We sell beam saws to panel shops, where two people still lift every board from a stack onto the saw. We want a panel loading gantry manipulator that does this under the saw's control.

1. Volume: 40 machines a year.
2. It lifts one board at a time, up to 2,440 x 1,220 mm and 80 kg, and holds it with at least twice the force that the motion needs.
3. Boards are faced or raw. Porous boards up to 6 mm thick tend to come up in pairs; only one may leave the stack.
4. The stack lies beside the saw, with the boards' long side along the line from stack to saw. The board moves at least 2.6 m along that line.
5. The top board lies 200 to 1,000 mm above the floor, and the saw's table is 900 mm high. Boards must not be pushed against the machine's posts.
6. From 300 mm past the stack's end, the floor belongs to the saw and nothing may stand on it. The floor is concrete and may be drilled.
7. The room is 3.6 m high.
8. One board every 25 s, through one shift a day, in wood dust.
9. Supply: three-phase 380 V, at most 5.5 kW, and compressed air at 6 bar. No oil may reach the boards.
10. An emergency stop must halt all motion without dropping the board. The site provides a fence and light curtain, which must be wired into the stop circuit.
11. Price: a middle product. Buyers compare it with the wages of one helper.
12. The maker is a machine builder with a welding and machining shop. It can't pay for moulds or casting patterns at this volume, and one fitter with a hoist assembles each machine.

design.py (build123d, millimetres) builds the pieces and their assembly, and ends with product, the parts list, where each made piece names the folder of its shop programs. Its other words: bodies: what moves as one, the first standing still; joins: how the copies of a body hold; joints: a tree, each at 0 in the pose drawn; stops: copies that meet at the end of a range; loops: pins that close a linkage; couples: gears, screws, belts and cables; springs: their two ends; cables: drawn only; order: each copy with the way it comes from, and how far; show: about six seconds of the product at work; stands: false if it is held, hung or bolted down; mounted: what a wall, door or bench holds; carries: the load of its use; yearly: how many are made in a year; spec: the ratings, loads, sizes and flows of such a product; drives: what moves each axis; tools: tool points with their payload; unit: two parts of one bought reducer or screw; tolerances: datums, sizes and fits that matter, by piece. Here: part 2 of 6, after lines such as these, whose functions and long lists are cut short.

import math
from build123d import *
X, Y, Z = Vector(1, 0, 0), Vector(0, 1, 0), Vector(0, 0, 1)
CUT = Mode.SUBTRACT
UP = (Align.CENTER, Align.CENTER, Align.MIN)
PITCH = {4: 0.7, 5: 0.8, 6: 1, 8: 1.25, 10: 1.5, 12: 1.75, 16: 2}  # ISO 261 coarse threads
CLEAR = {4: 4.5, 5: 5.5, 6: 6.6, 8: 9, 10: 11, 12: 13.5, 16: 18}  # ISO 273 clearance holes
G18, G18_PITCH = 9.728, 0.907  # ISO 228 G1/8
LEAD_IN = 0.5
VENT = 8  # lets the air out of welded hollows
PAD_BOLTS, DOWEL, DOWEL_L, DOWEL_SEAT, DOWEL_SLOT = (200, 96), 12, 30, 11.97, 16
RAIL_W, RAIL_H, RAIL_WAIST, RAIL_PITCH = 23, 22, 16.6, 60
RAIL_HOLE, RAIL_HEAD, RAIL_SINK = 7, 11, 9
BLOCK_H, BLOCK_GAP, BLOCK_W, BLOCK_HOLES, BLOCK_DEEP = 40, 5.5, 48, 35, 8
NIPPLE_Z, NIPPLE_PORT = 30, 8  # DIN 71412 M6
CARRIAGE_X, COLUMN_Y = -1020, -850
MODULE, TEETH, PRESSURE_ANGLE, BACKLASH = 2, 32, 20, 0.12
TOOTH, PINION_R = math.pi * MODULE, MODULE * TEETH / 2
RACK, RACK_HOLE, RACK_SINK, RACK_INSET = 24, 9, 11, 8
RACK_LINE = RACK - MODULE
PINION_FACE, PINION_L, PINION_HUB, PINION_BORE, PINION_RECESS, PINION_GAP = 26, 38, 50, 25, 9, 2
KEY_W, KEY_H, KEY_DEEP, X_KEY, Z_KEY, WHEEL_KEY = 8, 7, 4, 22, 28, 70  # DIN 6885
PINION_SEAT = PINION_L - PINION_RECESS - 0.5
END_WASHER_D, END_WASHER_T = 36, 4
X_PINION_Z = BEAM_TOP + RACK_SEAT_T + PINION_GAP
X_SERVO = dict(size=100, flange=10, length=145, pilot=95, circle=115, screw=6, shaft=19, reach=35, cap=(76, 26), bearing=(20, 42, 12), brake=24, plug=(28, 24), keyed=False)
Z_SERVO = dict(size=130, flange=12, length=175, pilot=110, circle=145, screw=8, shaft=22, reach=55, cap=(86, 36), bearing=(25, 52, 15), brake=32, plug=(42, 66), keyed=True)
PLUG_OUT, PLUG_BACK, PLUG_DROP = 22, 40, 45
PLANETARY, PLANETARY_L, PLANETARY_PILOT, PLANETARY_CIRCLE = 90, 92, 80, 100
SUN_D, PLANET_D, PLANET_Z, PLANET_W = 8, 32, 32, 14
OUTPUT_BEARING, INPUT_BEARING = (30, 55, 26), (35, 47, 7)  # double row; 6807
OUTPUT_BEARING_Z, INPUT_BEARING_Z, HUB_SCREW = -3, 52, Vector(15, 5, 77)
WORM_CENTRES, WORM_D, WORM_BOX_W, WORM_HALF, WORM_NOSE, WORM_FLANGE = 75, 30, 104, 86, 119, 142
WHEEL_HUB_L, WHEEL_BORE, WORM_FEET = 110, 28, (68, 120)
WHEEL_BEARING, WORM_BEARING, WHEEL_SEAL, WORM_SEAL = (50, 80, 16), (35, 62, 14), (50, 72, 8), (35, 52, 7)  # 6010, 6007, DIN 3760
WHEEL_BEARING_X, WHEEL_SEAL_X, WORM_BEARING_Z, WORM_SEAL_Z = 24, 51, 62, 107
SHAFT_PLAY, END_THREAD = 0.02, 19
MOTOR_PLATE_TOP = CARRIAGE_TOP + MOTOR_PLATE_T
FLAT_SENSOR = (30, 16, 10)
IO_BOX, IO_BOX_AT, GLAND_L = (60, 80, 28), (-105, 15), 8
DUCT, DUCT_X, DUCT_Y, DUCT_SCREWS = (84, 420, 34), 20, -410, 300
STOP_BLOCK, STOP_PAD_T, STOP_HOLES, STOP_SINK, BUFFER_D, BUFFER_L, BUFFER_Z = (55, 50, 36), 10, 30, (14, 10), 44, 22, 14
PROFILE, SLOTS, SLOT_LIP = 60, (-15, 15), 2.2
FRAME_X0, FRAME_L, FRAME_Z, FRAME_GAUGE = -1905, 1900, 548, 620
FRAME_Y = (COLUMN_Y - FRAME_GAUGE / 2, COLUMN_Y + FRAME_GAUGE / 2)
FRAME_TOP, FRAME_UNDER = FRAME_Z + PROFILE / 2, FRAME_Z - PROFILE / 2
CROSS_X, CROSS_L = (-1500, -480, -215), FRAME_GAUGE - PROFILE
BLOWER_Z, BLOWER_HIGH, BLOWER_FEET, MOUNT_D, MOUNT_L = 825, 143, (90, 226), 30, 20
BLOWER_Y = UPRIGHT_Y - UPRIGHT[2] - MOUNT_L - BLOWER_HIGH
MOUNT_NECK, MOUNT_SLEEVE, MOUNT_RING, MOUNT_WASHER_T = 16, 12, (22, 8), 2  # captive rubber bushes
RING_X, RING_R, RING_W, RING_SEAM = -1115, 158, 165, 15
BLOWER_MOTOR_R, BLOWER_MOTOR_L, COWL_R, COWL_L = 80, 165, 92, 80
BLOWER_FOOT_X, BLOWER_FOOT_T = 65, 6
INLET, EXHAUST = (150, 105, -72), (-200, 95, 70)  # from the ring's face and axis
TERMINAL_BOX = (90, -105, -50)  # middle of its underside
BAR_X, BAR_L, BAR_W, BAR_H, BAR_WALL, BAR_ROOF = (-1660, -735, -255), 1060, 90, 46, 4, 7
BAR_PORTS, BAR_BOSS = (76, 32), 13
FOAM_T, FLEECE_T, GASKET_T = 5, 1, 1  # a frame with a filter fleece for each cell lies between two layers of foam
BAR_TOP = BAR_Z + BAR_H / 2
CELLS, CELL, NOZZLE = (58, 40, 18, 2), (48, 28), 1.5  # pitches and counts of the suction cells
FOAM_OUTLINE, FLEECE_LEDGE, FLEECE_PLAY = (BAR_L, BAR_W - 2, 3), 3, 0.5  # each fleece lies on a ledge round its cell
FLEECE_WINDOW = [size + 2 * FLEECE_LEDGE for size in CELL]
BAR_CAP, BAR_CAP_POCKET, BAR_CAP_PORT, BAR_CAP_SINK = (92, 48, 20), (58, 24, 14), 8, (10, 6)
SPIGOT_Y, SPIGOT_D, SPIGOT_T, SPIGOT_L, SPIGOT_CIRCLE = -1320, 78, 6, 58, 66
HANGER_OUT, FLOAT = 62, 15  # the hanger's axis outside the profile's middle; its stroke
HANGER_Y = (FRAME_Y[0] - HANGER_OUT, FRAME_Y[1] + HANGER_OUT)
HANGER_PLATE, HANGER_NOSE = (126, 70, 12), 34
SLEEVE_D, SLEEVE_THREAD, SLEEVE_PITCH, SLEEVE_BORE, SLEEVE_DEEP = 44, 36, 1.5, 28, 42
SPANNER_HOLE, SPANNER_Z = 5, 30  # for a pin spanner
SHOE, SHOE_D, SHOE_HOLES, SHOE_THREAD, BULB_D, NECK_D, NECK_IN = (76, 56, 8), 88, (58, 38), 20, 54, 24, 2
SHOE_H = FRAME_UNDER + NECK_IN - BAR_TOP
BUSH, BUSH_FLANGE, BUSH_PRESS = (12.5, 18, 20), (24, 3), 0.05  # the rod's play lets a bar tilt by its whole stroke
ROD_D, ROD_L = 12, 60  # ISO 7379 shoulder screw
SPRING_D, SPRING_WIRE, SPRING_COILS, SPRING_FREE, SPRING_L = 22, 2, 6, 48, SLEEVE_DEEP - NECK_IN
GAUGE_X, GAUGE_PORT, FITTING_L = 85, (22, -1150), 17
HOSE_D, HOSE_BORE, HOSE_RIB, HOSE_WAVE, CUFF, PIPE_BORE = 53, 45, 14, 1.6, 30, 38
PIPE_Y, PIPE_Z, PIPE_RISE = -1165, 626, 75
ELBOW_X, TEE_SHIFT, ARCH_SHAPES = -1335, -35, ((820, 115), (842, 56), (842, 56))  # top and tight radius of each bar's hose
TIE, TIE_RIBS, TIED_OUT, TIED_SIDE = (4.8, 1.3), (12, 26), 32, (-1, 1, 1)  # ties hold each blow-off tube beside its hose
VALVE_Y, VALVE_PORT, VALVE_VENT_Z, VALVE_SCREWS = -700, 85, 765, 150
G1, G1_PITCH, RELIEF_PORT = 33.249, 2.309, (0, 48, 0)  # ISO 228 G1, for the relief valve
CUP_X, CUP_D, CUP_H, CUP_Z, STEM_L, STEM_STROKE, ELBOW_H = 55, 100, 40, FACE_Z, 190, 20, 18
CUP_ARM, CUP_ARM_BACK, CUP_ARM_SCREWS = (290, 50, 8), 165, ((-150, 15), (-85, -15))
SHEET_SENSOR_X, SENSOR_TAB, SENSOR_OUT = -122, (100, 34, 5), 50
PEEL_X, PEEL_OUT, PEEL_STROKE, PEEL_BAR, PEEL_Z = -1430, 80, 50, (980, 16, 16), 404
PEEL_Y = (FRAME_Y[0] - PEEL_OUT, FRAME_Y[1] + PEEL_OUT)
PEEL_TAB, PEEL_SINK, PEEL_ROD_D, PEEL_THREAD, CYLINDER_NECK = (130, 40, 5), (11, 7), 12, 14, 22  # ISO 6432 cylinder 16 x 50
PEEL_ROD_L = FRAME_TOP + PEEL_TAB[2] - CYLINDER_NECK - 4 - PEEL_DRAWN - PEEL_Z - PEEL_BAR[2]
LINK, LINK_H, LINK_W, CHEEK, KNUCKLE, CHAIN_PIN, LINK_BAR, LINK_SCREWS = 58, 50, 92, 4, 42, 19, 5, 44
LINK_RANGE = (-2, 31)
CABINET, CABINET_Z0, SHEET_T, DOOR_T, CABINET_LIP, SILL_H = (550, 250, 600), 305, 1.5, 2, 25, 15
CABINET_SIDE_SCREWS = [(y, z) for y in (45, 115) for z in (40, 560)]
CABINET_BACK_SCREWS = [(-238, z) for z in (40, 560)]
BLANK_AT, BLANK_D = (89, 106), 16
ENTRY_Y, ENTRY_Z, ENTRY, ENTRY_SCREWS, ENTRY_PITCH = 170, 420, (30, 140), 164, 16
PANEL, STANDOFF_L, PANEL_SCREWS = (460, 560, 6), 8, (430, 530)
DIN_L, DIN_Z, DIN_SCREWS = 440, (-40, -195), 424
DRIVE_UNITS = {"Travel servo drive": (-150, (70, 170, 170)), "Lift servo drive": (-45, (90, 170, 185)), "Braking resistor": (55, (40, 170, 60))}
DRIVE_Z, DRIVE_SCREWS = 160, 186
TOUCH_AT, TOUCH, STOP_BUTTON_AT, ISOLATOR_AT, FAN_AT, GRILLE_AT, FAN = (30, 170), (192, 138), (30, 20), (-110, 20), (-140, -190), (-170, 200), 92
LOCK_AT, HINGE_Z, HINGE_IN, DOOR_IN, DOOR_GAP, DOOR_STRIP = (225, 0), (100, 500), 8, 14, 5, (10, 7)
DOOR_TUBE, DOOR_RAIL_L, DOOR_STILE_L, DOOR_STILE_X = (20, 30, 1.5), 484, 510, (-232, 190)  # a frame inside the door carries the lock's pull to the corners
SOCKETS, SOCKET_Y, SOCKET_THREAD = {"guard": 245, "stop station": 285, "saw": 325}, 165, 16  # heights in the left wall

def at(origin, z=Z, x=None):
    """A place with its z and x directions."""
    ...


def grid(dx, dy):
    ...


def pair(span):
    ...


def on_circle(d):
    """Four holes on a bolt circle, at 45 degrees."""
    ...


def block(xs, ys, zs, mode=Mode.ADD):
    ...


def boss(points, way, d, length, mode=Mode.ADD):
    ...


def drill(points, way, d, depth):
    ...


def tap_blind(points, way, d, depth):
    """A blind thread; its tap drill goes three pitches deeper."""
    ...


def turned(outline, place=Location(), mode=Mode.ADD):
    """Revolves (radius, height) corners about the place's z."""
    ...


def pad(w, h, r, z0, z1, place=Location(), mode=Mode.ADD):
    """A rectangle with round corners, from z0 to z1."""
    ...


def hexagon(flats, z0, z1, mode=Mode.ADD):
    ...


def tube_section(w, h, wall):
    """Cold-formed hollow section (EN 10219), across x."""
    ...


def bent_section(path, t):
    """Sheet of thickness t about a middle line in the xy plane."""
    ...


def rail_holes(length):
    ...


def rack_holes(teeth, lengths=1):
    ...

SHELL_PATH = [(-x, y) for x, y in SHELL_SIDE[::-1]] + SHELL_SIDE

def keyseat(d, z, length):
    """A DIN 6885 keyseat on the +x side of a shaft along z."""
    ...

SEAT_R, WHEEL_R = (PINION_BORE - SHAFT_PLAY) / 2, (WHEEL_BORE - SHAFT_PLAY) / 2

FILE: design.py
def bar_chamber():
    with BuildSketch() as chamber:
        with Locations((0, (BAR_WALL - BAR_ROOF) / 2)):
            Rectangle(BAR_W - 2 * BAR_WALL, BAR_H - BAR_WALL - BAR_ROOF)
        with GridLocations(BAR_W, BAR_H, 2, 2):
            RectangleRounded(2 * BAR_BOSS, 2 * BAR_BOSS, 5, mode=CUT)
    return chamber.sketch


def bar_section():
    with BuildSketch(Plane.YZ) as section:
        RectangleRounded(BAR_W, BAR_H, 3)
        add(bar_chamber(), mode=CUT)
        with GridLocations(*BAR_PORTS, 2, 2):
            Circle((5 - PITCH[5]) / 2, mode=CUT)
        with GridLocations(BAR_W, 1, 2, 1):
            Rectangle(2.4, 8, mode=CUT)  # the groove along each side
    return section.sketch


def make_vacuum_bar():
    """x runs to the rear from the bar's middle."""
    top, port = BAR_H / 2, SPIGOT_Y - COLUMN_Y
    with BuildPart() as bar:
        extrude(bar_section(), BAR_L / 2, both=True)
        for way in (-1, 1):
            drill([(way * BAR_L / 2, y, z) for y, z in grid(*BAR_PORTS)], X * -way, 5, 13)
        drill([(port, 0, top)], -Z, PIPE_BORE, BAR_ROOF)
        drill([(port + x, y, top) for x, y in on_circle(SPIGOT_CIRCLE)], -Z, 5, BAR_ROOF)
        drill([(hanger - COLUMN_Y + x, y, top) for hanger in HANGER_Y for y, x in grid(*SHOE_HOLES)], -Z, 5, BAR_ROOF)
        drill([(GAUGE_PORT[1] - COLUMN_Y, -GAUGE_PORT[0], top)], -Z, G18, BAR_ROOF)
        drill([(p.position.X, p.position.Y, -top) for p in GridLocations(*CELLS).local_locations], Z, NOZZLE, BAR_WALL)
    return bar.part


def make_suction_foam():
    """Closed-cell EPDM, self-adhesive on its upper face."""
    with BuildPart() as foam:
        with BuildSketch():
            RectangleRounded(*FOAM_OUTLINE)
            with GridLocations(*CELLS):
                SlotOverall(*CELL, mode=CUT)
        extrude(amount=FOAM_T)
    return foam.part


def make_fleece_frame():
    """Closed-cell EPDM, self-adhesive on its upper face: it shuts each fleece's edge off from the room and from the next cell."""
    with BuildPart() as frame:
        with BuildSketch():
            RectangleRounded(*FOAM_OUTLINE)
            with GridLocations(*CELLS):
                SlotOverall(*FLEECE_WINDOW, mode=CUT)
        extrude(amount=FLEECE_T)
    return frame.part


def make_filter_fleece():
    """Polyester needle felt, 10 um: the air of one cell passes it before the nozzle, and each blow-off shakes the dust out."""
    with BuildPart() as fleece:
        with BuildSketch():
            SlotOverall(*[size - FLEECE_PLAY for size in FLEECE_WINDOW])
        extrude(amount=FLEECE_T)
    return fleece.part


def make_bar_cap():
    """Its outer face lies on z = 0, and the pocket opens toward the bar."""
    w, h, t = BAR_CAP
    with BuildPart() as cap:
        with BuildSketch():
            RectangleRounded(w, h, 5)
        extrude(amount=t)
        with BuildSketch(Plane.XY.offset(t)):
            RectangleRounded(*BAR_CAP_POCKET[:2], 7)
        extrude(amount=-BAR_CAP_POCKET[2], mode=CUT)
        drill(grid(*BAR_PORTS), Z, CLEAR[5], t)
        drill(grid(*BAR_PORTS), Z, *BAR_CAP_SINK)
        drill([(0, h / 2, t - BAR_CAP_PORT)], -Y, G18, h / 2)
    return cap.part


def make_bar_gasket():
    with BuildPart() as gasket:
        with BuildSketch():
            RectangleRounded(BAR_W, BAR_H, 3)
            RectangleRounded(*BAR_CAP_POCKET[:2], 7, mode=CUT)
            with GridLocations(*BAR_PORTS, 2, 2):
                Circle(CLEAR[5] / 2, mode=CUT)
        extrude(amount=GASKET_T)
    return gasket.part


SPIGOT = [(SPIGOT_D / 2, 0), (SPIGOT_D / 2, SPIGOT_T), (HOSE_BORE / 2, SPIGOT_T), (HOSE_BORE / 2, SPIGOT_L - 3), (HOSE_BORE / 2 - 1, SPIGOT_L)]


def make_hose_spigot():
    with BuildPart() as spigot:
        turned([(PIPE_BORE / 2, 0), *SPIGOT, (PIPE_BORE / 2, SPIGOT_L)])
        drill(on_circle(SPIGOT_CIRCLE), Z, CLEAR[5], SPIGOT_T)
    return spigot.part


def make_spigot_gasket():
    with BuildPart() as gasket:
        Cylinder(SPIGOT_D / 2, GASKET_T, align=UP)
        Hole(PIPE_BORE / 2)
        with Locations(*on_circle(SPIGOT_CIRCLE)):
            Hole(CLEAR[5] / 2)
    return gasket.part


def make_hanger_plate():
    with BuildPart() as plate:
        with BuildSketch():
            with Locations((-HANGER_NOSE, 0)):
                RectangleRounded(*HANGER_PLATE[:2], 8, align=(Align.MIN, Align.CENTER))
        extrude(amount=HANGER_PLATE[2])
        Hole(SLEEVE_THREAD / 2)
        with Locations(*[(HANGER_OUT + s, 0) for s in SLOTS]):
            Hole(CLEAR[6] / 2)
        drill([(-HANGER_NOSE, 0, HANGER_PLATE[2] / 2)], X, 5, HANGER_NOSE)  # a set screw locks the sleeve
    return plate.part


SLEEVE_L, SLEEVE_RELIEF = PROFILE + HANGER_PLATE[2], (33.5, 3)
BUSH_SEAT = NECK_IN + ROD_L - BUSH_FLANGE[1]
SLEEVE_OUTSIDE = [(SLEEVE_D / 2 - 2, 0), (SLEEVE_D / 2, 2), (SLEEVE_D / 2, PROFILE - 14), (SLEEVE_D / 2 + 7, PROFILE - 3), (SLEEVE_D / 2 + 7, PROFILE)]
SLEEVE_SPIGOT = [(SLEEVE_THREAD / 2, SLEEVE_L - 1), (SLEEVE_THREAD / 2 - 1, SLEEVE_L)]
SLEEVE_TOP_BORE = [(BUSH_FLANGE[0] / 2 + 1, SLEEVE_L), (BUSH_FLANGE[0] / 2 + 1, BUSH_SEAT), (BUSH[1] / 2 + LEAD_IN, BUSH_SEAT), (BUSH[1] / 2, BUSH_SEAT - LEAD_IN), (BUSH[1] / 2, SLEEVE_DEEP)]
SLEEVE_LOW_BORE = [(SLEEVE_BORE / 2, SLEEVE_DEEP), (SLEEVE_BORE / 2, LEAD_IN), (SLEEVE_BORE / 2 + LEAD_IN, 0)]


def make_hanger_sleeve():
    relief_r, relief_top = SLEEVE_RELIEF[0] / 2, PROFILE + SLEEVE_RELIEF[1]
    with BuildPart() as sleeve:
        turned([*SLEEVE_OUTSIDE, (relief_r, PROFILE), (relief_r, relief_top), (SLEEVE_THREAD / 2, relief_top), *SLEEVE_SPIGOT, *SLEEVE_TOP_BORE, *SLEEVE_LOW_BORE])
        drill([(0, 0, SPANNER_Z)], -X, SPANNER_HOLE, SLEEVE_D)
    return sleeve.part


BUSH_R, BUSH_END = (BUSH[1] + BUSH_PRESS) / 2, BUSH_FLANGE[1] - BUSH[2]
BUSH_OUTSIDE = [(BUSH_R - LEAD_IN, BUSH_END), (BUSH_R, BUSH_END + LEAD_IN), (BUSH_R, 0), (BUSH_FLANGE[0] / 2, 0), (BUSH_FLANGE[0] / 2, BUSH_FLANGE[1])]


def make_hanger_bush():
    """The flange's underside lies on z = 0."""
    with BuildPart() as bush:
        turned([(BUSH[0] / 2, BUSH_END), *BUSH_OUTSIDE, (BUSH[0] / 2, BUSH_FLANGE[1])])
    return bush.part


SHOULDER_Z, BULB_ROUND = SHOE_H - NECK_IN - FLOAT, 10


def make_hanger_shoe():
    with BuildPart() as shoe:
        Cylinder(BULB_D / 2, SHOULDER_Z, align=UP)
        fillet(shoe.edges().sort_by(Axis.Z)[-1], BULB_ROUND)
        Cylinder(NECK_D / 2, SHOE_H, align=UP)
        chamfer(shoe.edges().sort_by(Axis.Z)[-1], LEAD_IN)
        with BuildSketch():
            Circle(SHOE_D / 2)
            Rectangle(*SHOE[:2], mode=Mode.INTERSECT)
        extrude(amount=SHOE[2])
        drill(grid(*SHOE_HOLES), Z, CLEAR[5], SHOE[2])
        tap_blind([(0, 0, SHOE_H)], -Z, 10, SHOE_THREAD)
    return shoe.part


def make_hanger_spring():
    """The room that its coils fill, at the fitted length."""
    with BuildPart() as spring:
        Cylinder(SPRING_D / 2, SPRING_L, align=UP)
        Hole(SPRING_D / 2 - SPRING_WIRE)
    return spring.part


def make_cup_arm():
    """The outer holes take the cup for longer sheets."""
    with BuildPart() as arm:
        with BuildSketch():
            with Locations((-CUP_ARM_BACK, 0)):
                RectangleRounded(*CUP_ARM[:2], 10, align=(Align.MIN, Align.CENTER))
        extrude(amount=CUP_ARM[2])
        with Locations(*[(k * CUP_ARM[1], 0) for k in range(3)]):
            Hole(20.5 / 2)
        with Locations(*CUP_ARM_SCREWS):
            Hole(CLEAR[6] / 2)
    return arm.part


def profile_tab(size, out, hole):
    """A strip screwed across a profile, with a hole `out` from the profile's middle."""
    with BuildPart() as tab:
        with BuildSketch():
            with Locations((-PROFILE / 2, 0)):
                RectangleRounded(*size[:2], 5, align=(Align.MIN, Align.CENTER))
        extrude(amount=size[2])
        with Locations((out, 0)):
            Hole(hole / 2)
        with Locations(*[(s, 0) for s in SLOTS]):
            Hole(CLEAR[6] / 2)
    return tab.part


def make_sensor_tab():
    return profile_tab(SENSOR_TAB, SENSOR_OUT, 18.5)


def make_cylinder_tab():
    return profile_tab(PEEL_TAB, PEEL_OUT, 16.5)


def make_peel_rod():
    with BuildPart() as rod:
        Cylinder(PEEL_ROD_D / 2, PEEL_ROD_L, align=UP)
        chamfer(rod.edges().filter_by(GeomType.CIRCLE), LEAD_IN)
        tap_blind([(0, 0, 0)], Z, 6, PEEL_THREAD)
        tap_blind([(0, 0, PEEL_ROD_L)], -Z, 6, PEEL_THREAD)
    return rod.part


def make_peel_bar():
    holes = [(y - COLUMN_Y, 0, 0) for y in PEEL_Y]
    with BuildPart() as bar:
        Box(*PEEL_BAR, align=UP)
        fillet(bar.edges().filter_by(Axis.X), 1)
        drill(holes, Z, CLEAR[6], PEEL_BAR[2])
        drill(holes, Z, *PEEL_SINK)
    return bar.part


# ================================================================ cabinet
def make_cabinet_shell():
    side = CABINET[0] / 2
    with BuildPart() as shell:
        extrude(bent_section(SHELL_PATH, SHEET_T), CABINET[2], Z)
        drill([(side, y, z) for y, z in CABINET_SIDE_SCREWS], -X, 7.5, SHEET_T)
        drill([(x, 0, z) for x, z in CABINET_BACK_SCREWS], Y, 5, SHEET_T)
        drill([(x, 0, CABINET[2] / 2 + z) for x, z in grid(*PANEL_SCREWS)], Y, 8.7, SHEET_T)  # clinch standoffs M6
        drill([(BLANK_AT[0], 0, BLANK_AT[1])], Y, BLANK_D, SHEET_T)
        drill([(-side, SOCKET_Y, z) for z in SOCKETS.values()], X, SOCKET_THREAD + 0.4, SHEET_T)
        drill([(side, ENTRY_Y, ENTRY_Z + z) for z in pair(ENTRY_SCREWS)], -X, CLEAR[6], SHEET_T)
        pad(*ENTRY, 4, -SHEET_T, 0, at((side, ENTRY_Y, ENTRY_Z), X), CUT)
    return shell.part


def make_cabinet_end():
    with BuildPart() as end:
        with BuildSketch():
            RectangleRounded(CABINET[0], CABINET[1], 2 * SHEET_T, align=(Align.CENTER, Align.MIN))
        extrude(amount=SHEET_T)
    return end.part


def make_cabinet_sill():
    """Between the shell's lips, above and below: the door's gasket bears on it."""
    with BuildPart() as sill:
        Box(CABINET[0] - 2 * CABINET_LIP - 1, SILL_H, SHEET_T, align=UP)
    return sill.part


def make_mounting_panel():
    """x as in the machine, y downward."""
    with BuildPart() as panel:
        with BuildSketch():
            RectangleRounded(PANEL[0], PANEL[1], 5)
        extrude(amount=PANEL[2])
        with GridLocations(*PANEL_SCREWS, 2, 2):
            Hole(7.5 / 2)
        with Locations(*[(x, -z) for z in DIN_Z for x in pair(DIN_SCREWS)], *[(x, z - DRIVE_Z) for x, _ in DRIVE_UNITS.values() for z in pair(DRIVE_SCREWS)]):
            Hole(5 / 2)
    return panel.part


def make_cabinet_door():
    """x as in the machine, y downward."""
    with BuildPart() as door:
        with BuildSketch():
            with Locations((DOOR_IN / 2, 0)):
                RectangleRounded(CABINET[0] - DOOR_IN, CABINET[2], 4)
            for (x, z), size in ((TOUCH_AT, TOUCH), (FAN_AT, (FAN, FAN)), (GRILLE_AT, (FAN, FAN))):
                with Locations((x, -z)):
                    RectangleRounded(*size, 2, mode=CUT)
            with Locations(*[(x, -z) for x, z in (STOP_BUTTON_AT, LOCK_AT)]):
                Circle(22.4 / 2, mode=CUT)  # IEC 60947-5-1 panel hole
            with Locations((ISOLATOR_AT[0], -ISOLATOR_AT[1])):
                Circle(ROTARY_CAM_SWITCH_CENTRE / 2, mode=CUT)
                with GridLocations(ROTARY_CAM_SWITCH_E, ROTARY_CAM_SWITCH_E, 2, 2):
                    Circle(CLEAR[4] / 2, mode=CUT)
        extrude(amount=DOOR_T)
    return door.part


def make_door_rail():
    with BuildPart() as rail:
        extrude(tube_section(*DOOR_TUBE), DOOR_RAIL_L / 2, both=True)
    return rail.part


def make_door_stile():
    with BuildPart() as stile:
        extrude(tube_section(*DOOR_TUBE), DOOR_STILE_L / 2, both=True)
        drill([(0, 0, -DOOR_TUBE[1] / 2)], Z, VENT, DOOR_TUBE[2])
    return stile.part


# ================================================================ bought: fasteners
def cap_screw(d, length):  # ISO 4762
    head, key = {4: (7, 3), 5: (8.5, 4), 6: (10, 5), 8: (13, 6), 12: (18, 10), 16: (24, 14)}[d]
    with BuildPart() as screw:
        turned([(0, -length), (d / 2 - 0.6, -length), (d / 2, 0.6 - length), (d / 2, 0), (head / 2, 0), (head / 2, 0.9 * d), (head / 2 - 0.1 * d, d), (0, d)])
        hexagon(key, 0.45 * d, d, CUT)
    return screw.part


def button_screw(d, length):  # ISO 7380
    head, key = {4: (7.6, 2.5), 6: (10.5, 4), 8: (14, 5)}[d]
    with BuildPart() as screw:
        turned([(0, -length), (d / 2 - 0.6, -length), (d / 2, 0.6 - length), (d / 2, 0), (head / 2, 0), (head / 2, 0.1 * d), (0.25 * head, 0.55 * d), (0, 0.55 * d)])
        hexagon(key, 0.2 * d, d, CUT)
    return screw.part


def hex_screw(d, length):  # ISO 4017
    with BuildPart() as screw:
        flats, high = {8: (13, 5.3), 16: (24, 10)}[d]
        hexagon(flats, 0, high)
        boss([(0, 0, 0)], -Z, d, length)
    return screw.part


def nut(d, flats, high):
    with BuildPart() as part:
        hexagon(flats, 0, high)
        Hole(d / 2)
    return part.part


def lock_nut(d, flats, body, high):  # ISO 7040
    with BuildPart() as part:
        hexagon(flats, 0, body)
        Cylinder(0.44 * flats, high, align=UP)
        Hole(d / 2)
    return part.part


def ring(bore, outside, wide):
    with BuildPart() as part:
        Cylinder(outside / 2, wide, align=UP)
        if bore:
            Hole(bore / 2)
    return part.part


def dowel(d):  # ISO 2338
    with BuildPart() as pin:
        Cylinder(d / 2, DOWEL_L, align=UP)
        chamfer(pin.edges().filter_by(GeomType.CIRCLE), d / 10)
    return pin.part


def parallel_key(length, square_end=False):  # DIN 6885 A, or AB
    with BuildPart() as key:
        with BuildSketch(Plane.YZ):
            SlotOverall(length, KEY_W, rotation=90)
            if square_end:
                Rectangle(KEY_W, length / 2, align=(Align.CENTER, Align.MAX))
        extrude(amount=KEY_H)
    return key.part


def set_screw(d, length):  # ISO 4026
    with BuildPart() as screw:
        turned([(0, -length), (d / 2 - 0.6, -length), (d / 2, 0.6 - length), (d / 2, 0), (0, 0)])
        hexagon(d / 2, -0.6 * d, 0, CUT)
    return screw.part


def make_slot_nut():
    """Hammer nut M6 for slot 8; the slot runs along x."""
    with BuildPart() as part:
        with BuildSketch(Plane.YZ):
            Polygon((-8, 0), (-8, -2.4), (-6.2, -4.2), (6.2, -4.2), (8, -2.4), (8, 0), align=None)
        extrude(amount=3.9, both=True)
        Box(7.8, 7.8, 1.6, align=UP)
        Hole(6 / 2)
    return part.part


# ================================================================ bought: guides and drives
def rail_section(play=0):
    w, n, h = RAIL_W / 2 + play, RAIL_WAIST / 2 + play, RAIL_H
    with BuildSketch(Plane.YZ) as section:
        Polygon((0, -play), (w, -play), (w, h * 0.45), (n, h * 0.58), (n, h * 0.68), (w, h * 0.8), (w, h * 0.95 + play), (w - h * 0.05, h + play), (0, h + play), align=None)
        mirror(about=Plane.YZ)
    return section.sketch


def profile_rail(length):
    holes = [(x, 0, RAIL_H) for x in rail_holes(length)]
    with BuildPart() as rail:
        extrude(rail_section(), length, X)
        drill(holes, -Z, RAIL_HOLE, RAIL_H)
        drill(holes, -Z, RAIL_HEAD, RAIL_SINK)
    return rail.part


def guide_block(size):
    with BuildPart() as guide:
        block(pair(size["steel"]), pair(BLOCK_W), (BLOCK_GAP, BLOCK_H))
        chamfer(guide.edges().filter_by(Axis.X).group_by(Axis.Z)[-1], 0.8)
        extrude(rail_section(0.15), size["length"], X, both=True, mode=CUT)
        drill([(x, y, BLOCK_H) for x, y in grid(size["holes"], BLOCK_HOLES)], -Z, 6, BLOCK_DEEP)
    return guide.part


def grease_port(size, side=False):
    """In a block's end; a block between two others has it in the side of its ball return."""
    return at(((size["length"] + size["steel"]) / 4, (BLOCK_W - 1.5) / 2, NIPPLE_Z), Y) if side else at((size["length"] / 2, 0, NIPPLE_Z), X)


def guide_seals(size, side=False):
    """The ball returns and wipers at a block's ends, and the lips under its sides."""
    with BuildPart() as seals:
        block(pair(size["length"]), pair(BLOCK_W - 1.5), (BLOCK_GAP - 1.5, BLOCK_H - 2))
        chamfer(seals.edges().filter_by(Axis.X).group_by(Axis.Z)[-1], 2)
        block(pair(size["steel"]), pair(BLOCK_W), (BLOCK_GAP, BLOCK_H), CUT)
        extrude(rail_section(0.15), size["length"], X, both=True, mode=CUT)
        with Locations(grease_port(size, side)):
            Hole(6 / 2, NIPPLE_PORT)
    return seals.part


def rack(teeth, lengths=1):  # stock lengths laid end to end, drawn as one
    """Its back lies on y = 0 and its teeth point to +y; it starts in the middle of a gap."""
    slope, half = math.tan(math.radians(PRESSURE_ANGLE)), (TOOTH / 2 - BACKLASH) / 2
    flank = [(half + 1.25 * MODULE * slope, RACK_LINE - 1.25 * MODULE), (half - MODULE * slope, RACK)]
    tooth = [(-x, y) for x, y in flank] + flank[::-1]
    edge = [((k + 0.5) * TOOTH + x, y) for k in range(teeth) for x, y in tooth]
    holes = [(x, RACK_HOLE, RACK) for x in rack_holes(teeth, lengths)]
    with BuildPart() as bar:
        with BuildSketch():
            Polygon((0, 0), (teeth * TOOTH, 0), (teeth * TOOTH, flank[0][1]), *edge[::-1], (0, flank[0][1]), align=None)
        extrude(amount=RACK)
        with Locations(*holes):
            CounterBoreHole(RAIL_HOLE / 2, RAIL_HEAD / 2, RACK_SINK, RACK)
    return bar.part


def keyway(d, z0, z1):
    """A DIN 6885 keyway on the +x side of a bore along z."""
    block((0, d / 2 + KEY_H - KEY_DEEP + 0.3), pair(KEY_W), (z0, z1), CUT)


def make_pinion():
    """Its free end lies on z = 0."""
    angle = math.radians(PRESSURE_ANGLE)
    base, root, tip = PINION_R * math.cos(angle), PINION_R - 1.25 * MODULE, PINION_R + MODULE

    def flank(r, side):
        roll = math.acos(min(base / r, 1))
        a = (TOOTH / 2 - BACKLASH) / (2 * PINION_R) + math.tan(angle) - angle - math.tan(roll) + roll
        return r * math.cos(a), side * r * math.sin(a)

    with BuildSketch() as tooth:
        with BuildLine():
            for side in (-1, 1):
                ThreePointArc(flank(base, side), flank(PINION_R, side), flank(tip, side))
            Line(flank(tip, -1), flank(tip, 1))
            Polyline(flank(base, 1), flank(root - 1, 1), flank(root - 1, -1), flank(base, -1))
        make_face()
    with BuildPart() as pinion:
        with BuildSketch():
            Circle(root)
            with PolarLocations(0, TEETH):
                add(tooth.sketch)
        extrude(amount=PINION_FACE)
        Cylinder(PINION_HUB / 2, PINION_L, align=UP)
        with Locations((0, 0, PINION_L)):
            CounterSinkHole(PINION_BORE / 2, PINION_BORE / 2 + LEAD_IN, counter_sink_angle=90)
        drill([(0, 0, 0)], Z, END_WASHER_D + 2, PINION_RECESS)
        keyway(PINION_BORE, 0, PINION_L)
    return pinion.part


def bearing(bore, outside, wide):
    """A sealed ball bearing: two rings, and a sunk face between them."""
    a, b = bore / 2, outside / 2
    inner, outer = a + (b - a) / 4, b - (b - a) / 4
    with BuildPart() as part:
        turned([(a, 0), (inner, 0), (inner, 0.6), (outer, 0.6), (outer, 0), (b, 0), (b, wide), (outer, wide), (outer, wide - 0.6), (inner, wide - 0.6), (inner, wide), (a, wide)])
    return part.part


def servo_room(s):
    """Diameter, start and end of the room for the stator."""
    return s["size"] - 16, s["bearing"][2] + 8, s["length"] - s["bearing"][2] - 8 - s["brake"]


def servo_case(s):
    """The flange's face lies on z = 0; the angled power plug is toward +y."""
    size, length, seat_d, (plug_d, plug_out) = s["size"], s["length"], s["bearing"][1], s["plug"]
    room, z0, z1 = servo_room(s)
    with BuildPart() as case:
        pad(size, size, size / 16, 0, length)
        with BuildSketch(Plane.XY.offset(s["flange"])):
            with GridLocations(size, size, 2, 2):
                RectangleRounded(0.37 * size, 0.37 * size, size / 12)  # the corners are open for the screws
        extrude(amount=length, mode=CUT)
        with BuildSketch(Plane.XY.offset(z0), Plane.XY.offset(z1)):
            Rectangle(size + 2, size + 2)
            Rectangle(size - 1.6, size - 1.6, mode=CUT)  # seams of the end shields
        extrude(amount=1, mode=CUT)
        boss([(0, 0, 0)], -Z, s["pilot"], 3)
        boss([(0, size / 2 - 2, length - PLUG_BACK)], Y, plug_d - 4, plug_out + 2)
        boss([(0, size / 2 + plug_out, length - PLUG_BACK - PLUG_DROP)], Z, plug_d, PLUG_DROP + plug_d / 2)
        drill(on_circle(s["circle"]), Z, CLEAR[s["screw"]], s["flange"])
        drill([(0, 0, z0 - 4)], Z, room, z1 + s["brake"] - z0 + 8)
        drill([(0, 0, 4)], Z, seat_d, length - 8)
        drill([(0, 0, -3)], Z, s["bearing"][0] + 1, length + 3)
    return case.part


def servo_stator(s):
    room, z0, z1 = servo_room(s)
    r, bore = room / 2, 0.31 * room
    with BuildPart() as stator:
        turned([(bore + 2, z0), (r - 3, z0), (r - 3, z0 + 8), (r, z0 + 8), (r, z1 - 8), (r - 3, z1 - 8), (r - 3, z1), (bore + 2, z1), (bore + 2, z1 - 8), (bore, z1 - 8), (bore, z0 + 8), (bore + 2, z0 + 8)])
    return stator.part


def servo_rotor(s):
    room, z0, z1 = servo_room(s)
    journal, _, wide = s["bearing"]
    with BuildPart() as rotor:
        boss([(0, 0, 0)], -Z, s["shaft"], s["reach"])
        chamfer(rotor.edges().sort_by(Axis.Z)[0], 1)
        boss([(0, 0, 0)], Z, journal, s["length"])
        boss([(0, 0, 4 + wide)], Z, journal + 4, s["length"] - 8 - 2 * wide)
        boss([(0, 0, z0 + 8)], Z, 0.62 * room - 1.2, z1 - z0 - 16)
        boss([(0, 0, s["length"])], Z, 9, 14)
        if s["keyed"]:
            block((0, s["shaft"] / 2 + KEY_H - KEY_DEEP), pair(KEY_W), (4 - s["reach"], -10))  # its key
    return rotor.part


def servo_cap(s):
    d, high = s["cap"]
    with BuildPart() as cap:
        Cylinder(d / 2, high, align=UP)
        fillet(cap.edges().sort_by(Axis.Z)[-1], 5)
        boss([(0, d / 2 - 3, high / 2)], Y, 16, PLUG_OUT + 3)
        Cylinder(d / 2 - 3, high - 3, align=UP, mode=CUT)
    return cap.part


def make_planetary_housing():
    """The output flange's face lies on z = 0; the ring gear is part of the housing."""
    with BuildPart() as housing:
        pad(PLANETARY, PLANETARY, 8, 0, 10)
        boss([(0, 0, 0)], -Z, PLANETARY_PILOT - SHAFT_PLAY, 5)
        chamfer(housing.edges().sort_by(Axis.Z)[0], LEAD_IN)
        Cylinder(PLANETARY / 2 - 2, PLANETARY_L - 25, align=UP)
        pad(X_SERVO["size"], X_SERVO["size"], 5, PLANETARY_L - 25, PLANETARY_L)
        drill([(0, 0, -5)], Z, OUTPUT_BEARING[0] + 8, PLANETARY_L)
        drill([(0, 0, OUTPUT_BEARING_Z)], Z, OUTPUT_BEARING[1], 30)
        drill([(0, 0, PLANET_Z - 8)], Z, SUN_D + 2 * PLANET_D, PLANET_W + 11)
        drill([(0, 0, INPUT_BEARING_Z)], Z, INPUT_BEARING[1], PLANETARY_L)
        drill([(0, 0, PLANETARY_L)], -Z, X_SERVO["pilot"], 4)
        drill([HUB_SCREW], Y, 10, PLANETARY / 2)
        drill(on_circle(PLANETARY_CIRCLE), Z, 6, 10)
        drill([(x, y, PLANETARY_L) for x, y in on_circle(X_SERVO["circle"])], -Z, X_SERVO["screw"], 14)
    return housing.part


def make_planet_carrier():
    shoulder = X_PINION_Z + PINION_L - MOTOR_PLATE_TOP
    with BuildPart() as carrier:
        boss([(0, 0, shoulder)], -Z, 2 * SEAT_R, PINION_SEAT)
        chamfer(carrier.edges().sort_by(Axis.Z)[0], 1)
        boss([(0, 0, shoulder)], Z, OUTPUT_BEARING[0], PLANET_Z - 7 - shoulder)
        boss([(0, 0, OUTPUT_BEARING_Z + OUTPUT_BEARING[2])], Z, OUTPUT_BEARING[0] + 5, 3)
        boss([(0, 0, PLANET_Z - 7)], Z, 62, 7)
        with Locations((0, 0, PLANET_Z)), PolarLocations((SUN_D + PLANET_D) / 2, 3):
            Cylinder(5, PLANET_W, align=UP)
        keyseat(PINION_BORE, shoulder - PINION_SEAT / 2, X_KEY)
        drill([(0, 0, shoulder - PINION_SEAT)], Z, 8, END_THREAD)
    return carrier.part


def make_sun_shaft():
    """The sun gear, with the slit hub that clamps the motor's shaft."""
    with BuildPart() as sun:
        boss([(0, 0, PLANET_Z + 0.5)], Z, SUN_D, 20)
        boss([(0, 0, INPUT_BEARING_Z - 2)], Z, INPUT_BEARING[0], PLANETARY_L - INPUT_BEARING_Z - 3)
        boss([(0, 0, HUB_SCREW.Z - 8)], Z, INPUT_BEARING[1] - 3, 16)
        drill([(0, 0, PLANETARY_L)], -Z, X_SERVO["shaft"], X_SERVO["reach"] + 1)
        drill([HUB_SCREW], Y, 9, 20)
        drill([HUB_SCREW], -Y, CLEAR[5], HUB_SCREW.Y)
        drill([HUB_SCREW], -Y, 5, 25)
        block((0, INPUT_BEARING[0]), pair(1.5), (PLANETARY_L - 22, PLANETARY_L), CUT)
    return sun.part


def make_worm_housing():
    """The output runs along x through the origin; the worm stands upright in front of it."""
    side, worm = WORM_BOX_W / 2, (0, -WORM_CENTRES)
    middle = (WORM_HALF - WORM_NOSE) / 2
    with BuildPart() as housing:
        pad(WORM_HALF + WORM_NOSE, 2 * WORM_HALF, 14, -side, side, at((0, middle, 0), X))
        with BuildSketch(Plane.YZ.offset(side - 7), Plane.YZ.offset(-side)):
            with Locations((middle, 0)):
                RectangleRounded(WORM_HALF + WORM_NOSE - 20, 2 * WORM_HALF - 20, 8)
            Circle(62, mode=CUT)  # output flange
            with Locations((-WORM_CENTRES - 5, -18)):
                Circle(21, mode=CUT)  # oil plug boss
            with PolarLocations(70, 4, 45):
                Rectangle(80, 7, mode=CUT)  # ribs
        extrude(amount=7, mode=CUT)
        with Locations(*[(x, -WORM_NOSE, z) for x in range(-36, 37, 12) for z in pair(130)]):
            Box(6, 12, 42, mode=CUT)  # cooling fins
        boss([(side, -WORM_CENTRES - 5, -18)], X, 26, 3)
        turned([(0, WORM_HALF), (42, WORM_HALF), (42, WORM_FLANGE - 34), (60, WORM_FLANGE - 16), (0, WORM_FLANGE - 16)], Pos(*worm))
        pad(Z_SERVO["size"], Z_SERVO["size"], 8, WORM_FLANGE - 16, WORM_FLANGE, Pos(*worm))
        boss([(0, 45, WORM_HALF)], Z, 16, 14)  # breather
        drill([(-WHEEL_BEARING_X + 2, 0, 0)], X, 2 * WORM_CENTRES - WORM_D + 12, 2 * WHEEL_BEARING_X - 4)
        drill([(-WHEEL_BEARING_X - WHEEL_BEARING[2], 0, 0)], X, WHEEL_BEARING[1], 2 * (WHEEL_BEARING_X + WHEEL_BEARING[2]))
        drill([(-side, 0, 0)], X, WHEEL_SEAL[1], WORM_BOX_W)
        drill([(*worm, -WORM_BEARING_Z - WORM_BEARING[2])], Z, WORM_BEARING[1], 2 * (WORM_BEARING_Z + WORM_BEARING[2]))
        drill([(*worm, 0)], Z, WORM_SEAL[1], WORM_FLANGE)
        drill([(*worm, WORM_FLANGE)], -Z, Z_SERVO["pilot"], 5)
        drill([(x, y - WORM_CENTRES, WORM_FLANGE) for x, y in on_circle(Z_SERVO["circle"])], -Z, 8, 16)
        drill([(x, y, -WORM_HALF) for x, y in grid(*WORM_FEET)], Z, 8, 16)
        for way in (-1, 1):
            drill([(way * side, p.position.X, p.position.Y) for p in PolarLocations(50, 8, 22.5).local_locations], X * -way, 7, 10)
    return housing.part


def make_worm_wheel():
    """Along z; drawn at its pitch diameter."""
    with BuildPart() as wheel:
        Cylinder(WORM_CENTRES - WORM_D / 2 - 0.2, 28)
        chamfer(wheel.edges().filter_by(GeomType.CIRCLE), 3)
        Cylinder(WHEEL_BEARING[0] / 2 + 3, 2 * WHEEL_BEARING_X)
        Cylinder(WHEEL_BEARING[0] / 2, WHEEL_HUB_L)
        Hole(WHEEL_BORE / 2)
        keyway(WHEEL_BORE, *pair(WHEEL_HUB_L))
    return wheel.part


def make_worm():
    r, journal, end = WORM_D / 2, WORM_BEARING[0] / 2, WORM_BEARING_Z
    with BuildPart() as worm:
        turned([(0, -end - 13), (journal, -end - 13), (journal, -end), (journal + 3, -end), (journal + 3, 8 - end), (r, 14 - end), (r, end - 14), (journal + 3, end - 8), (journal + 3, end),
                (journal, end), (journal, WORM_FLANGE - 7), (0, WORM_FLANGE - 7)])
        drill([(0, 0, WORM_FLANGE)], -Z, Z_SERVO["shaft"], Z_SERVO["reach"] + 1)
        keyway(Z_SERVO["shaft"], WORM_FLANGE - Z_SERVO["reach"], WORM_FLANGE)
    return worm.part


def make_buffer():
    with BuildPart() as buffer:
        Cone(BUFFER_D / 2, BUFFER_D / 2 - 4, BUFFER_L, align=UP)
        fillet(buffer.edges().sort_by(Axis.Z)[-1], 4)
        boss([(0, 0, 0)], -Z, 8, 13)
    return buffer.part

# ================================================================ bought: drag chains, ducts and sensors
def chain_link(floor=0):
    """It bends toward +z until its shoulders meet. An end link has a floor on that side (1) or the other (-1)."""
    back, fore = [LINK_H / 2 * math.tan(math.radians(abs(a) + 1) / 2) for a in LINK_RANGE]
    side, h = -LINK_W / 2, LINK_H / 2
    with BuildPart() as link:
        with BuildSketch(Plane.XZ.offset(LINK_W / 2 - 2 * CHEEK)):
            Polygon((0, 0), (back, -h), (LINK - back, -h), (LINK, 0), (LINK - fore, h), (fore, h), align=None)
            with Locations((0, 0), (LINK, 0)):
                Circle(KNUCKLE / 2)
        extrude(amount=2 * CHEEK)
        drill([(0, side + CHEEK - 0.1, 0)], Y, KNUCKLE + 1, 2 * CHEEK)
        drill([(LINK, side, 0)], Y, KNUCKLE + 1, CHEEK + 0.1)
        drill([(0, side, 0)], Y, CHAIN_PIN + 0.5, CHEEK)
        drill([(LINK, side, 0)], Y, CHAIN_PIN, 2 * CHEEK)
        mirror(about=Plane.XZ)
        for way in [floor] if floor else (-1, 1):
            block((LINK / 2 - 15, LINK / 2 + 15), pair(LINK_W - 4 * CHEEK), (way * h, way * (h - LINK_BAR + 1.5)))
            block((LINK / 2 - 7, LINK / 2 + 7), pair(LINK_W - 4 * CHEEK), (way * h, way * (h - LINK_BAR)))
        if floor:
            drill([(LINK / 2, y, -h) for y in pair(LINK_SCREWS)], Z, CLEAR[6], LINK_H)
    return link.part


def make_chain_pins():
    """The pin in each of a link's two cheeks."""
    with BuildPart() as pins:
        for way in (-Y, Y):
            boss([X * LINK - way * LINK_W / 2], way, CHAIN_PIN, 2 * CHEEK)
    return pins.part


def make_arm_duct():
    w, long, high = DUCT
    with BuildPart() as duct:
        Box(w, long, high - 2, align=UP)
        block(pair(w - 4), pair(long), (2, high), CUT)
        drill([(0, y, 0) for y in pair(DUCT_SCREWS)], Z, CLEAR[6], 2)
    return duct.part


def make_arm_duct_lid():
    w, long, high = DUCT
    with BuildPart() as lid:
        block(pair(w + 3), pair(long), (high - 9, high))
        block(pair(w), pair(long), (0, high - 2), CUT)
    return lid.part


def field_box(glands):
    w, long, high = IO_BOX
    with BuildPart() as box:
        pad(w, long, 4, 0, high)
        fillet(box.edges().group_by(Axis.Z)[-1], 2)
        pad(24, long + 32, 4, 0, 4)
        drill([(0, y, 0) for y in pair(long + 16)], Z, CLEAR[6], 4)
        for place, way, d in glands:
            boss([place], way, d + 6, GLAND_L)
            drill([place], way, d, GLAND_L)
    return box.part


def make_flat_sensor():
    with BuildPart() as sensor:
        pad(*FLAT_SENSOR[:2], 2, 0, FLAT_SENSOR[2])
        drill([(x, 0, 0) for x in pair(FLAT_SENSOR[1])], Z, 4, 8)
    return sensor.part


# ================================================================ bought: vacuum and air
def make_blower_casing():
    """The shaft runs along x; the ring's motor side lies on x = 0, and the foot is toward +y."""
    shaft, r, w = at((0, 0, 0), X), RING_R, RING_W
    foot = BLOWER_HIGH - BLOWER_FOOT_T
    with BuildPart() as casing:
        boss([(0, 0, 0)], -X, 2 * r, w)
        fillet(casing.edges().sort_by(Axis.X)[0], 22)
        turned([(r - 8, 1), (r - 8, -22), (r - 70, -22), (r - 76, 1)], shaft, CUT)
        with Locations(shaft * Pos(0, 0, -22)):
            Torus(r - 42, 26)  # the side channel
            with PolarLocations(r - 42, 44):
                Cylinder(30, 3, rotation=(90, 0, 0))  # its fins
        turned([(r + 1, -w / 2), (r - 1.5, -w / 2), (r - 1.5, 2 - w / 2), (r + 1, 2 - w / 2)], shaft, CUT)  # seam between the stages
        with Locations(Rot(-RING_SEAM, 0, 0) * Pos(11 - w / 2, -r, 0)):
            Box(w - 22, 4, 6)  # the casting's parting rib
        with Locations(shaft * Pos(0, 0, -30)), PolarLocations(r, 3, 70):
            Cylinder(13, 30, align=UP)  # bolt lugs
        boss([(-10, INLET[1], z) for z in (INLET[2], -INLET[2])], X, 62, INLET[0] - CUFF + 10)  # silencers
        boss([INLET], -X, HOSE_BORE, CUFF)
        pad(BLOWER_FEET[0] + 34, BLOWER_FEET[1] + 30, 10, 0, BLOWER_FOOT_T, at((BLOWER_FOOT_X, foot, 0), Y))
        for z in (INLET[2], -INLET[2]):
            block((10, INLET[0] - CUFF - 5), (INLET[1], foot), (z - 18, z + 18))
        boss([(EXHAUST[0] - 25, *EXHAUST[1:])], X, 50, 70)
        boss([EXHAUST], Z, 46, 70)
        drill([(BLOWER_FOOT_X + x, foot, z) for x, z in grid(*BLOWER_FEET)], Y, MOUNT_NECK, BLOWER_FOOT_T)
        drill([(-36, 0, 0)], -X, 2 * r - 20, w - 52)
        drill([(0, 0, 0)], -X, 25, 40)
        drill([INLET], -X, PIPE_BORE, INLET[0] + 40)
        drill([(EXHAUST[0] - 20, *EXHAUST[1:])], X, PIPE_BORE + 2, 75)
        drill([EXHAUST], Z, PIPE_BORE, 70)
    return casing.part


def make_blower_impeller():
    with BuildPart() as impeller:
        boss([(0, 0, 0)], -Z, 24, RING_W - 25)
        with Locations((0, 0, -64), (0, 0, -122)):
            Cylinder(RING_R - 50, 8)
            with PolarLocations(RING_R - 35, 24):
                Box(40, 2, 34)
    return impeller.part


def make_blower_motor():
    x, y, z = TERMINAL_BOX
    with BuildPart() as motor:
        with BuildSketch(Plane.YZ.offset(12)):
            Circle(BLOWER_MOTOR_R)
            with PolarLocations(BLOWER_MOTOR_R, 30):
                Rectangle(18, 3.5)
        extrude(amount=BLOWER_MOTOR_L - 12)
        boss([(0, 0, 0)], X, 2 * BLOWER_MOTOR_R, 12)
        front = at((x, -BLOWER_MOTOR_R + 20, 0), -Y)
        pad(-2 * z, -2 * z, 10, 0, 62, front)  # terminal box
        pad(4 - 2 * z, 4 - 2 * z, 12, 62, 72, front)
        boss([(x + u, -BLOWER_MOTOR_R - 52, v) for u, v in grid(80, 80)], -Y, 9, 3)
        boss([TERMINAL_BOX], -Z, 24, 20)  # gland
    return motor.part


def make_blower_box_plug():
    with BuildPart() as plug:
        Cylinder(11, 3, align=UP)
        fillet(plug.edges().sort_by(Axis.Z)[-1], 1.5)
    return plug.part


def make_blower_cowl():
    with BuildPart() as cowl:
        Cylinder(COWL_R, COWL_L, align=UP)
        fillet(cowl.edges().sort_by(Axis.Z)[-1], 22)
        turned([(0, 0), (COWL_R - 5, 0), (COWL_R - 2, 4), (COWL_R - 2, COWL_L - 22), (COWL_R - 22, COWL_L - 2), (0, COWL_L - 2)], mode=CUT)
        with BuildSketch(Plane.XY.offset(COWL_L)):
            for r in (66, 54, 42, 30):  # grille
                Circle(r)
                Circle(r - 6, mode=CUT)
            with PolarLocations(0, 4, 0, 180):
                Rectangle(2 * COWL_R, 5, mode=CUT)
        extrude(amount=-3, mode=CUT)
    return cowl.part


def can(d, length, neck, neck_l):
    """A silencer or filter on a short pipe."""
    with BuildPart() as part:
        boss([(0, 0, neck_l)], Z, d, length)
        fillet(part.edges().filter_by(GeomType.CIRCLE), 5)
        Cylinder(neck / 2, neck_l, align=UP)
        hexagon(neck + 6, neck_l - 18, neck_l - 4)
        drill([(0, 0, 0)], Z, neck - 8, neck_l + 6)
        drill([(0, 0, neck_l + 5)], Z, d - 6, length - 10)
        with Locations((0, 0, neck_l + length)), PolarLocations(d / 4, 6):
            Hole(5, 6)
    return part.part


def make_mount_bush():
    """Its neck lines a hole of the blower's foot."""
    with BuildPart() as bush:
        Cylinder(MOUNT_D / 2, MOUNT_L, align=UP)
        Cylinder(MOUNT_NECK / 2, MOUNT_L + BLOWER_FOOT_T, align=UP)
        Hole(MOUNT_SLEEVE / 2)
    return bush.part


def pipe_fitting(*arms):
    """Hose tails (direction, length) that meet in a ball."""
    with BuildPart() as fitting:
        Sphere(HOSE_BORE / 2 + 9, rotation=(35, 35, 0))
        for way, length in arms:
            boss([(0, 0, 0)], way, HOSE_BORE, length)
            boss([(0, 0, 0)], way, HOSE_BORE + 9, 33)
        Sphere(PIPE_BORE / 2 + 5, rotation=(35, 35, 0), mode=CUT)
        for way, length in arms:
            drill([way * 12], way, PIPE_BORE - 6, length)
    return fitting.part


def make_pipe_clip():
    """The pipe runs along x; the tab is screwed to the rear of the front profile."""
    back, screw = FRAME_Y[0] + PROFILE / 2 - PIPE_Y, FRAME_Z + SLOTS[1] - PIPE_Z
    with BuildPart() as clip:
        boss([(-10, 0, 0)], X, HOSE_BORE + 6, 20)
        block(pair(20), (0, back + 4), pair(10))
        block(pair(20), (back, back + 4), (screw - 10, 0))
        block(pair(20), pair(10), (0, HOSE_BORE / 2 + 14))
        drill([(-10, 0, 0)], X, HOSE_BORE, 20)
        block(pair(20), pair(2), (0, HOSE_BORE), CUT)
        boss([(0, -9, HOSE_BORE / 2 + 8)], Y, 6, 18)
        drill([(0, back, screw)], Y, CLEAR[6], 4)
    return clip.part


def make_hose_clamp():  # DIN 3017
    with BuildPart() as clamp:
        Cylinder(HOSE_D / 2 + 0.8, 12)
        boss([(HOSE_D / 2 + 4.5, -12, 0)], Y, 9, 24)
        Hole(HOSE_D / 2)
    return clamp.part


def make_cable_tie():
    """Round a hose on the z axis and a tube on its +x side."""
    wide, t = TIE
    with BuildPart() as tie:
        with BuildSketch():
            for r, mode in ((t, Mode.ADD), (0, CUT)):
                big, small = HOSE_D / 2 + r, 4 + r
                lean = math.degrees(math.acos((big - small) / TIED_OUT))
                a, b = [X.rotate(Axis.Z, side * lean) for side in (1, -1)]
                with BuildLine():
                    ThreePointArc(a * big, X * -big, b * big)
                    Line(b * big, X * TIED_OUT + b * small)
                    ThreePointArc(X * TIED_OUT + b * small, X * (TIED_OUT + small), X * TIED_OUT + a * small)
                    Line(X * TIED_OUT + a * small, a * big)
                make_face(mode=mode)
        extrude(amount=wide / 2, both=True)
        block((-HOSE_D / 2 - 6, -HOSE_D / 2 - t / 2), pair(8), pair(8))  # its head
    return tie.part


def hose_stations(path):
    """How far along the path each crest and trough lies."""
    count = 2 * round((path.length - 2 * CUFF) / HOSE_RIB)
    return [CUFF + (path.length - 2 * CUFF) * k / count for k in range(count + 1)]


def hose(path):
    """A corrugated hose along the path, with a plain cuff at each end."""
    stations = [0, *hose_stations(path), path.length]
    planes, across = [], Vector(1, 2, 3)
    for s in stations:
        along = path.tangent_at(s / path.length)
        across = (across - along * across.dot(along)).normalized()
        planes.append(Plane(path.position_at(s / path.length), across, along))
    waves = [0, *[HOSE_WAVE * (k % 2) for k in range(len(stations) - 2)], 0]
    with BuildPart() as part:
        loft([Face(Wire.make_circle(HOSE_D / 2 - wave, p)) for p, wave in zip(planes, waves)], ruled=True, clean=False)
        loft([Face(Wire.make_circle(HOSE_BORE / 2, p)) for p in [planes[0].offset(-1), *planes[1:-1:2], planes[-1].offset(1)]], ruled=True, clean=False, mode=CUT)
    return part.part


HOSE_FOOT = BAR_TOP + GASKET_T + SPIGOT_L - CUFF
RISER_X = (ELBOW_X, BAR_X[1] + TEE_SHIFT, BAR_X[2] + TEE_SHIFT)
ARCHES = [Vector(riser - bar, PIPE_Y - SPIGOT_Y) for bar, riser in zip(BAR_X, RISER_X)]
VALVE_AT = Vector(CROSS_X[1], VALVE_Y, PIPE_Z)
BLOWER_AT = Vector(RING_X, BLOWER_Y, BLOWER_Z)
# Free hoses: start, its direction, points on the way, end, its direction
FEED_HOSE = (Vector(RISER_X[2], PIPE_Y + PIPE_RISE - CUFF, PIPE_Z), Y, [(-240, -1010, 626), (-265, -905, 622), (-415, -872, 624)], VALVE_AT - Y * (VALVE_PORT - CUFF), Y)
BLOWER_HOSE = (BLOWER_AT + Vector(INLET) - X * CUFF, X, [(-850, -1030, 695), (-680, -1015, 638), (-580, -925, 660), (-475, -835, 755), (-360, -805, 800), (-275, -770, 770), (-262, -722, 690)],
               VALVE_AT + X * (VALVE_PORT - CUFF), -X)


def arch(k):
    """From a bar's spigot at the origin, in a wide and a tight arc over to the riser along x."""
    top, tight = ARCH_SHAPES[k]
    span, high, end = ARCHES[k].length, top - HOSE_FOOT, PIPE_Z + PIPE_RISE - CUFF - HOSE_FOOT
    lean = 2 * math.atan((span - 2 * tight) / (high - CUFF - tight))
    knee = (span - tight - tight * math.cos(lean), high - tight + tight * math.sin(lean))
    with BuildLine(Plane.XZ) as path:
        Line((0, 0), (0, CUFF))
        TangentArc((0, CUFF), knee, tangent=(0, 1))
        ThreePointArc(knee, (span - tight, high), (span, high - tight))
        Line((span, high - tight), (span, end))
    return path.wire()


def straight_hose(length):
    return hose(Edge.make_line((0, 0, 0), (length, 0, 0)))


def free_hose(start, out, way, end, into):
    with BuildLine() as path:
        Line((0, 0, 0), out * CUFF)
        Spline(out * CUFF, *[Vector(p) - start for p in way], end - start - into * CUFF, tangents=(out, into), tangent_scalars=(1, 1))
        Line(end - start - into * CUFF, end - start)
    return hose(path.wire())


def make_vacuum_valve():
    """Joins the bars (-y) to the blower (+x) or to the vent (-x); the origin is where the hose ports meet."""
    foot, vent = FRAME_TOP - PIPE_Z, VALVE_VENT_Z - PIPE_Z
    with BuildPart() as valve:
        pad(PROFILE, VALVE_SCREWS + 90, 6, foot, foot + 6)
        pad(96, 96, 14, foot + 6, 48)
        Cylinder(40, vent + 28, align=UP)
        for z in (60, 100):
            pad(96, 96, 14, z, z + 10)
        boss([(x, y, 48) for x, y in grid(72, 72)], Z, 10, 70)  # tie rods
        boss([(0, 0, vent)], -X, 40, 62)
        for way in (X, -Y):
            boss([(0, 0, 0)], way, HOSE_BORE, VALVE_PORT)
        drill([(0, 0, -24)], Z, 56, 48)
        for way in (X, -Y):
            drill([(0, 0, 0)], way, PIPE_BORE, VALVE_PORT)
        drill([RELIEF_PORT], -Y, G1, 15)  # on the blower's side of the seat
        drill([RELIEF_PORT], -Y, 25, 30)
        drill([(0, 0, 30)], Z, 56, vent - 10)
        drill([(0, 0, vent)], -X, 30, 62)
        drill([(x, y, foot) for x, y in grid(2 * SLOTS[1], VALVE_SCREWS + 60)], Z, CLEAR[6], 6)
    return valve.part


def make_pilot_valves():
    """Solenoid valves for changeover, peel and blow-off, on a plate that holds the vacuum switch."""
    with BuildPart() as valves:
        block(pair(84), (0, -14), (0, 50))
        with Locations((0, -14, 25)), GridLocations(28, 1, 3, 1):
            Box(22, 26, 62, align=(Align.CENTER, Align.MAX, Align.CENTER))
        chamfer(valves.edges().group_by(Axis.Y)[0], 2)
    return valves.part


def push_in_fitting(thread, tube):
    with BuildPart() as fitting:
        hexagon(tube + 7, 0, 8)
        Cylinder(tube / 2 + 3, FITTING_L, align=UP)
        boss([(0, 0, 0)], -Z, thread, tube)
        Hole(tube / 3)
        drill([(0, 0, FITTING_L)], -Z, tube, 12)
    return fitting.part


def make_stem_elbow():
    with BuildPart() as elbow:
        hexagon(14, 0, 6)
        Cylinder(6.5, ELBOW_H, align=UP)
        boss([(0, 0, 0)], -Z, G18, 6)
        boss([(10, 0, ELBOW_H)], -X, 17, 34)
        drill([(0, 0, -6)], Z, 6, ELBOW_H + 6)
        drill([(4, 0, ELBOW_H)], -X, 8, 28)
    return elbow.part


def make_port_plug():
    with BuildPart() as plug:
        Cylinder(7, 3, align=UP)
        boss([(0, 0, 0)], -Z, G18, 8)
        hexagon(5, -2, 3, CUT)
    return plug.part


GAUGE_AT = Vector(-40, -30, -17)  # the middle of the gauge's back, from its screw


def make_vacuum_gauge():
    """On its own angle bracket; the screw runs along y through the origin."""
    with BuildPart() as gauge:
        block((GAUGE_AT.X - 4, 10), (0, -4), pair(20))
        block((GAUGE_AT.X - 4, GAUGE_AT.X), (0, GAUGE_AT.Y), (GAUGE_AT.Z, 10))
        boss([GAUGE_AT], X, 50, 24)
        drill([GAUGE_AT + X * 24], -X, 42, 4)
        drill([(0, 0, 0)], -Y, CLEAR[6], 4)
        boss([GAUGE_AT + X * 20], X, 12, 4)
        boss([GAUGE_AT + Vector(12, 0, 22)], Z, 16, 14)  # its filler cap
    return gauge.part


def make_relief_valve():
    """Lets filtered air in to the blower when the sheet or the changeover valve shuts it off; its seat lies on z = 0."""
    with BuildPart() as valve:
        hexagon(41, 0, 8)
        Cylinder(18, 42, align=UP)
        with BuildSketch(Plane.XY.offset(42)):
            Circle(24)
            with PolarLocations(26, 24):
                Rectangle(10, 3)  # pleats of its filter
        extrude(amount=56)
        boss([(0, 0, 40), (0, 0, 96)], Z, 64, 4)
        boss([(0, 0, 0)], -Z, G1, 14)
        drill([(0, 0, -14)], Z, 25, 20)
    return valve.part
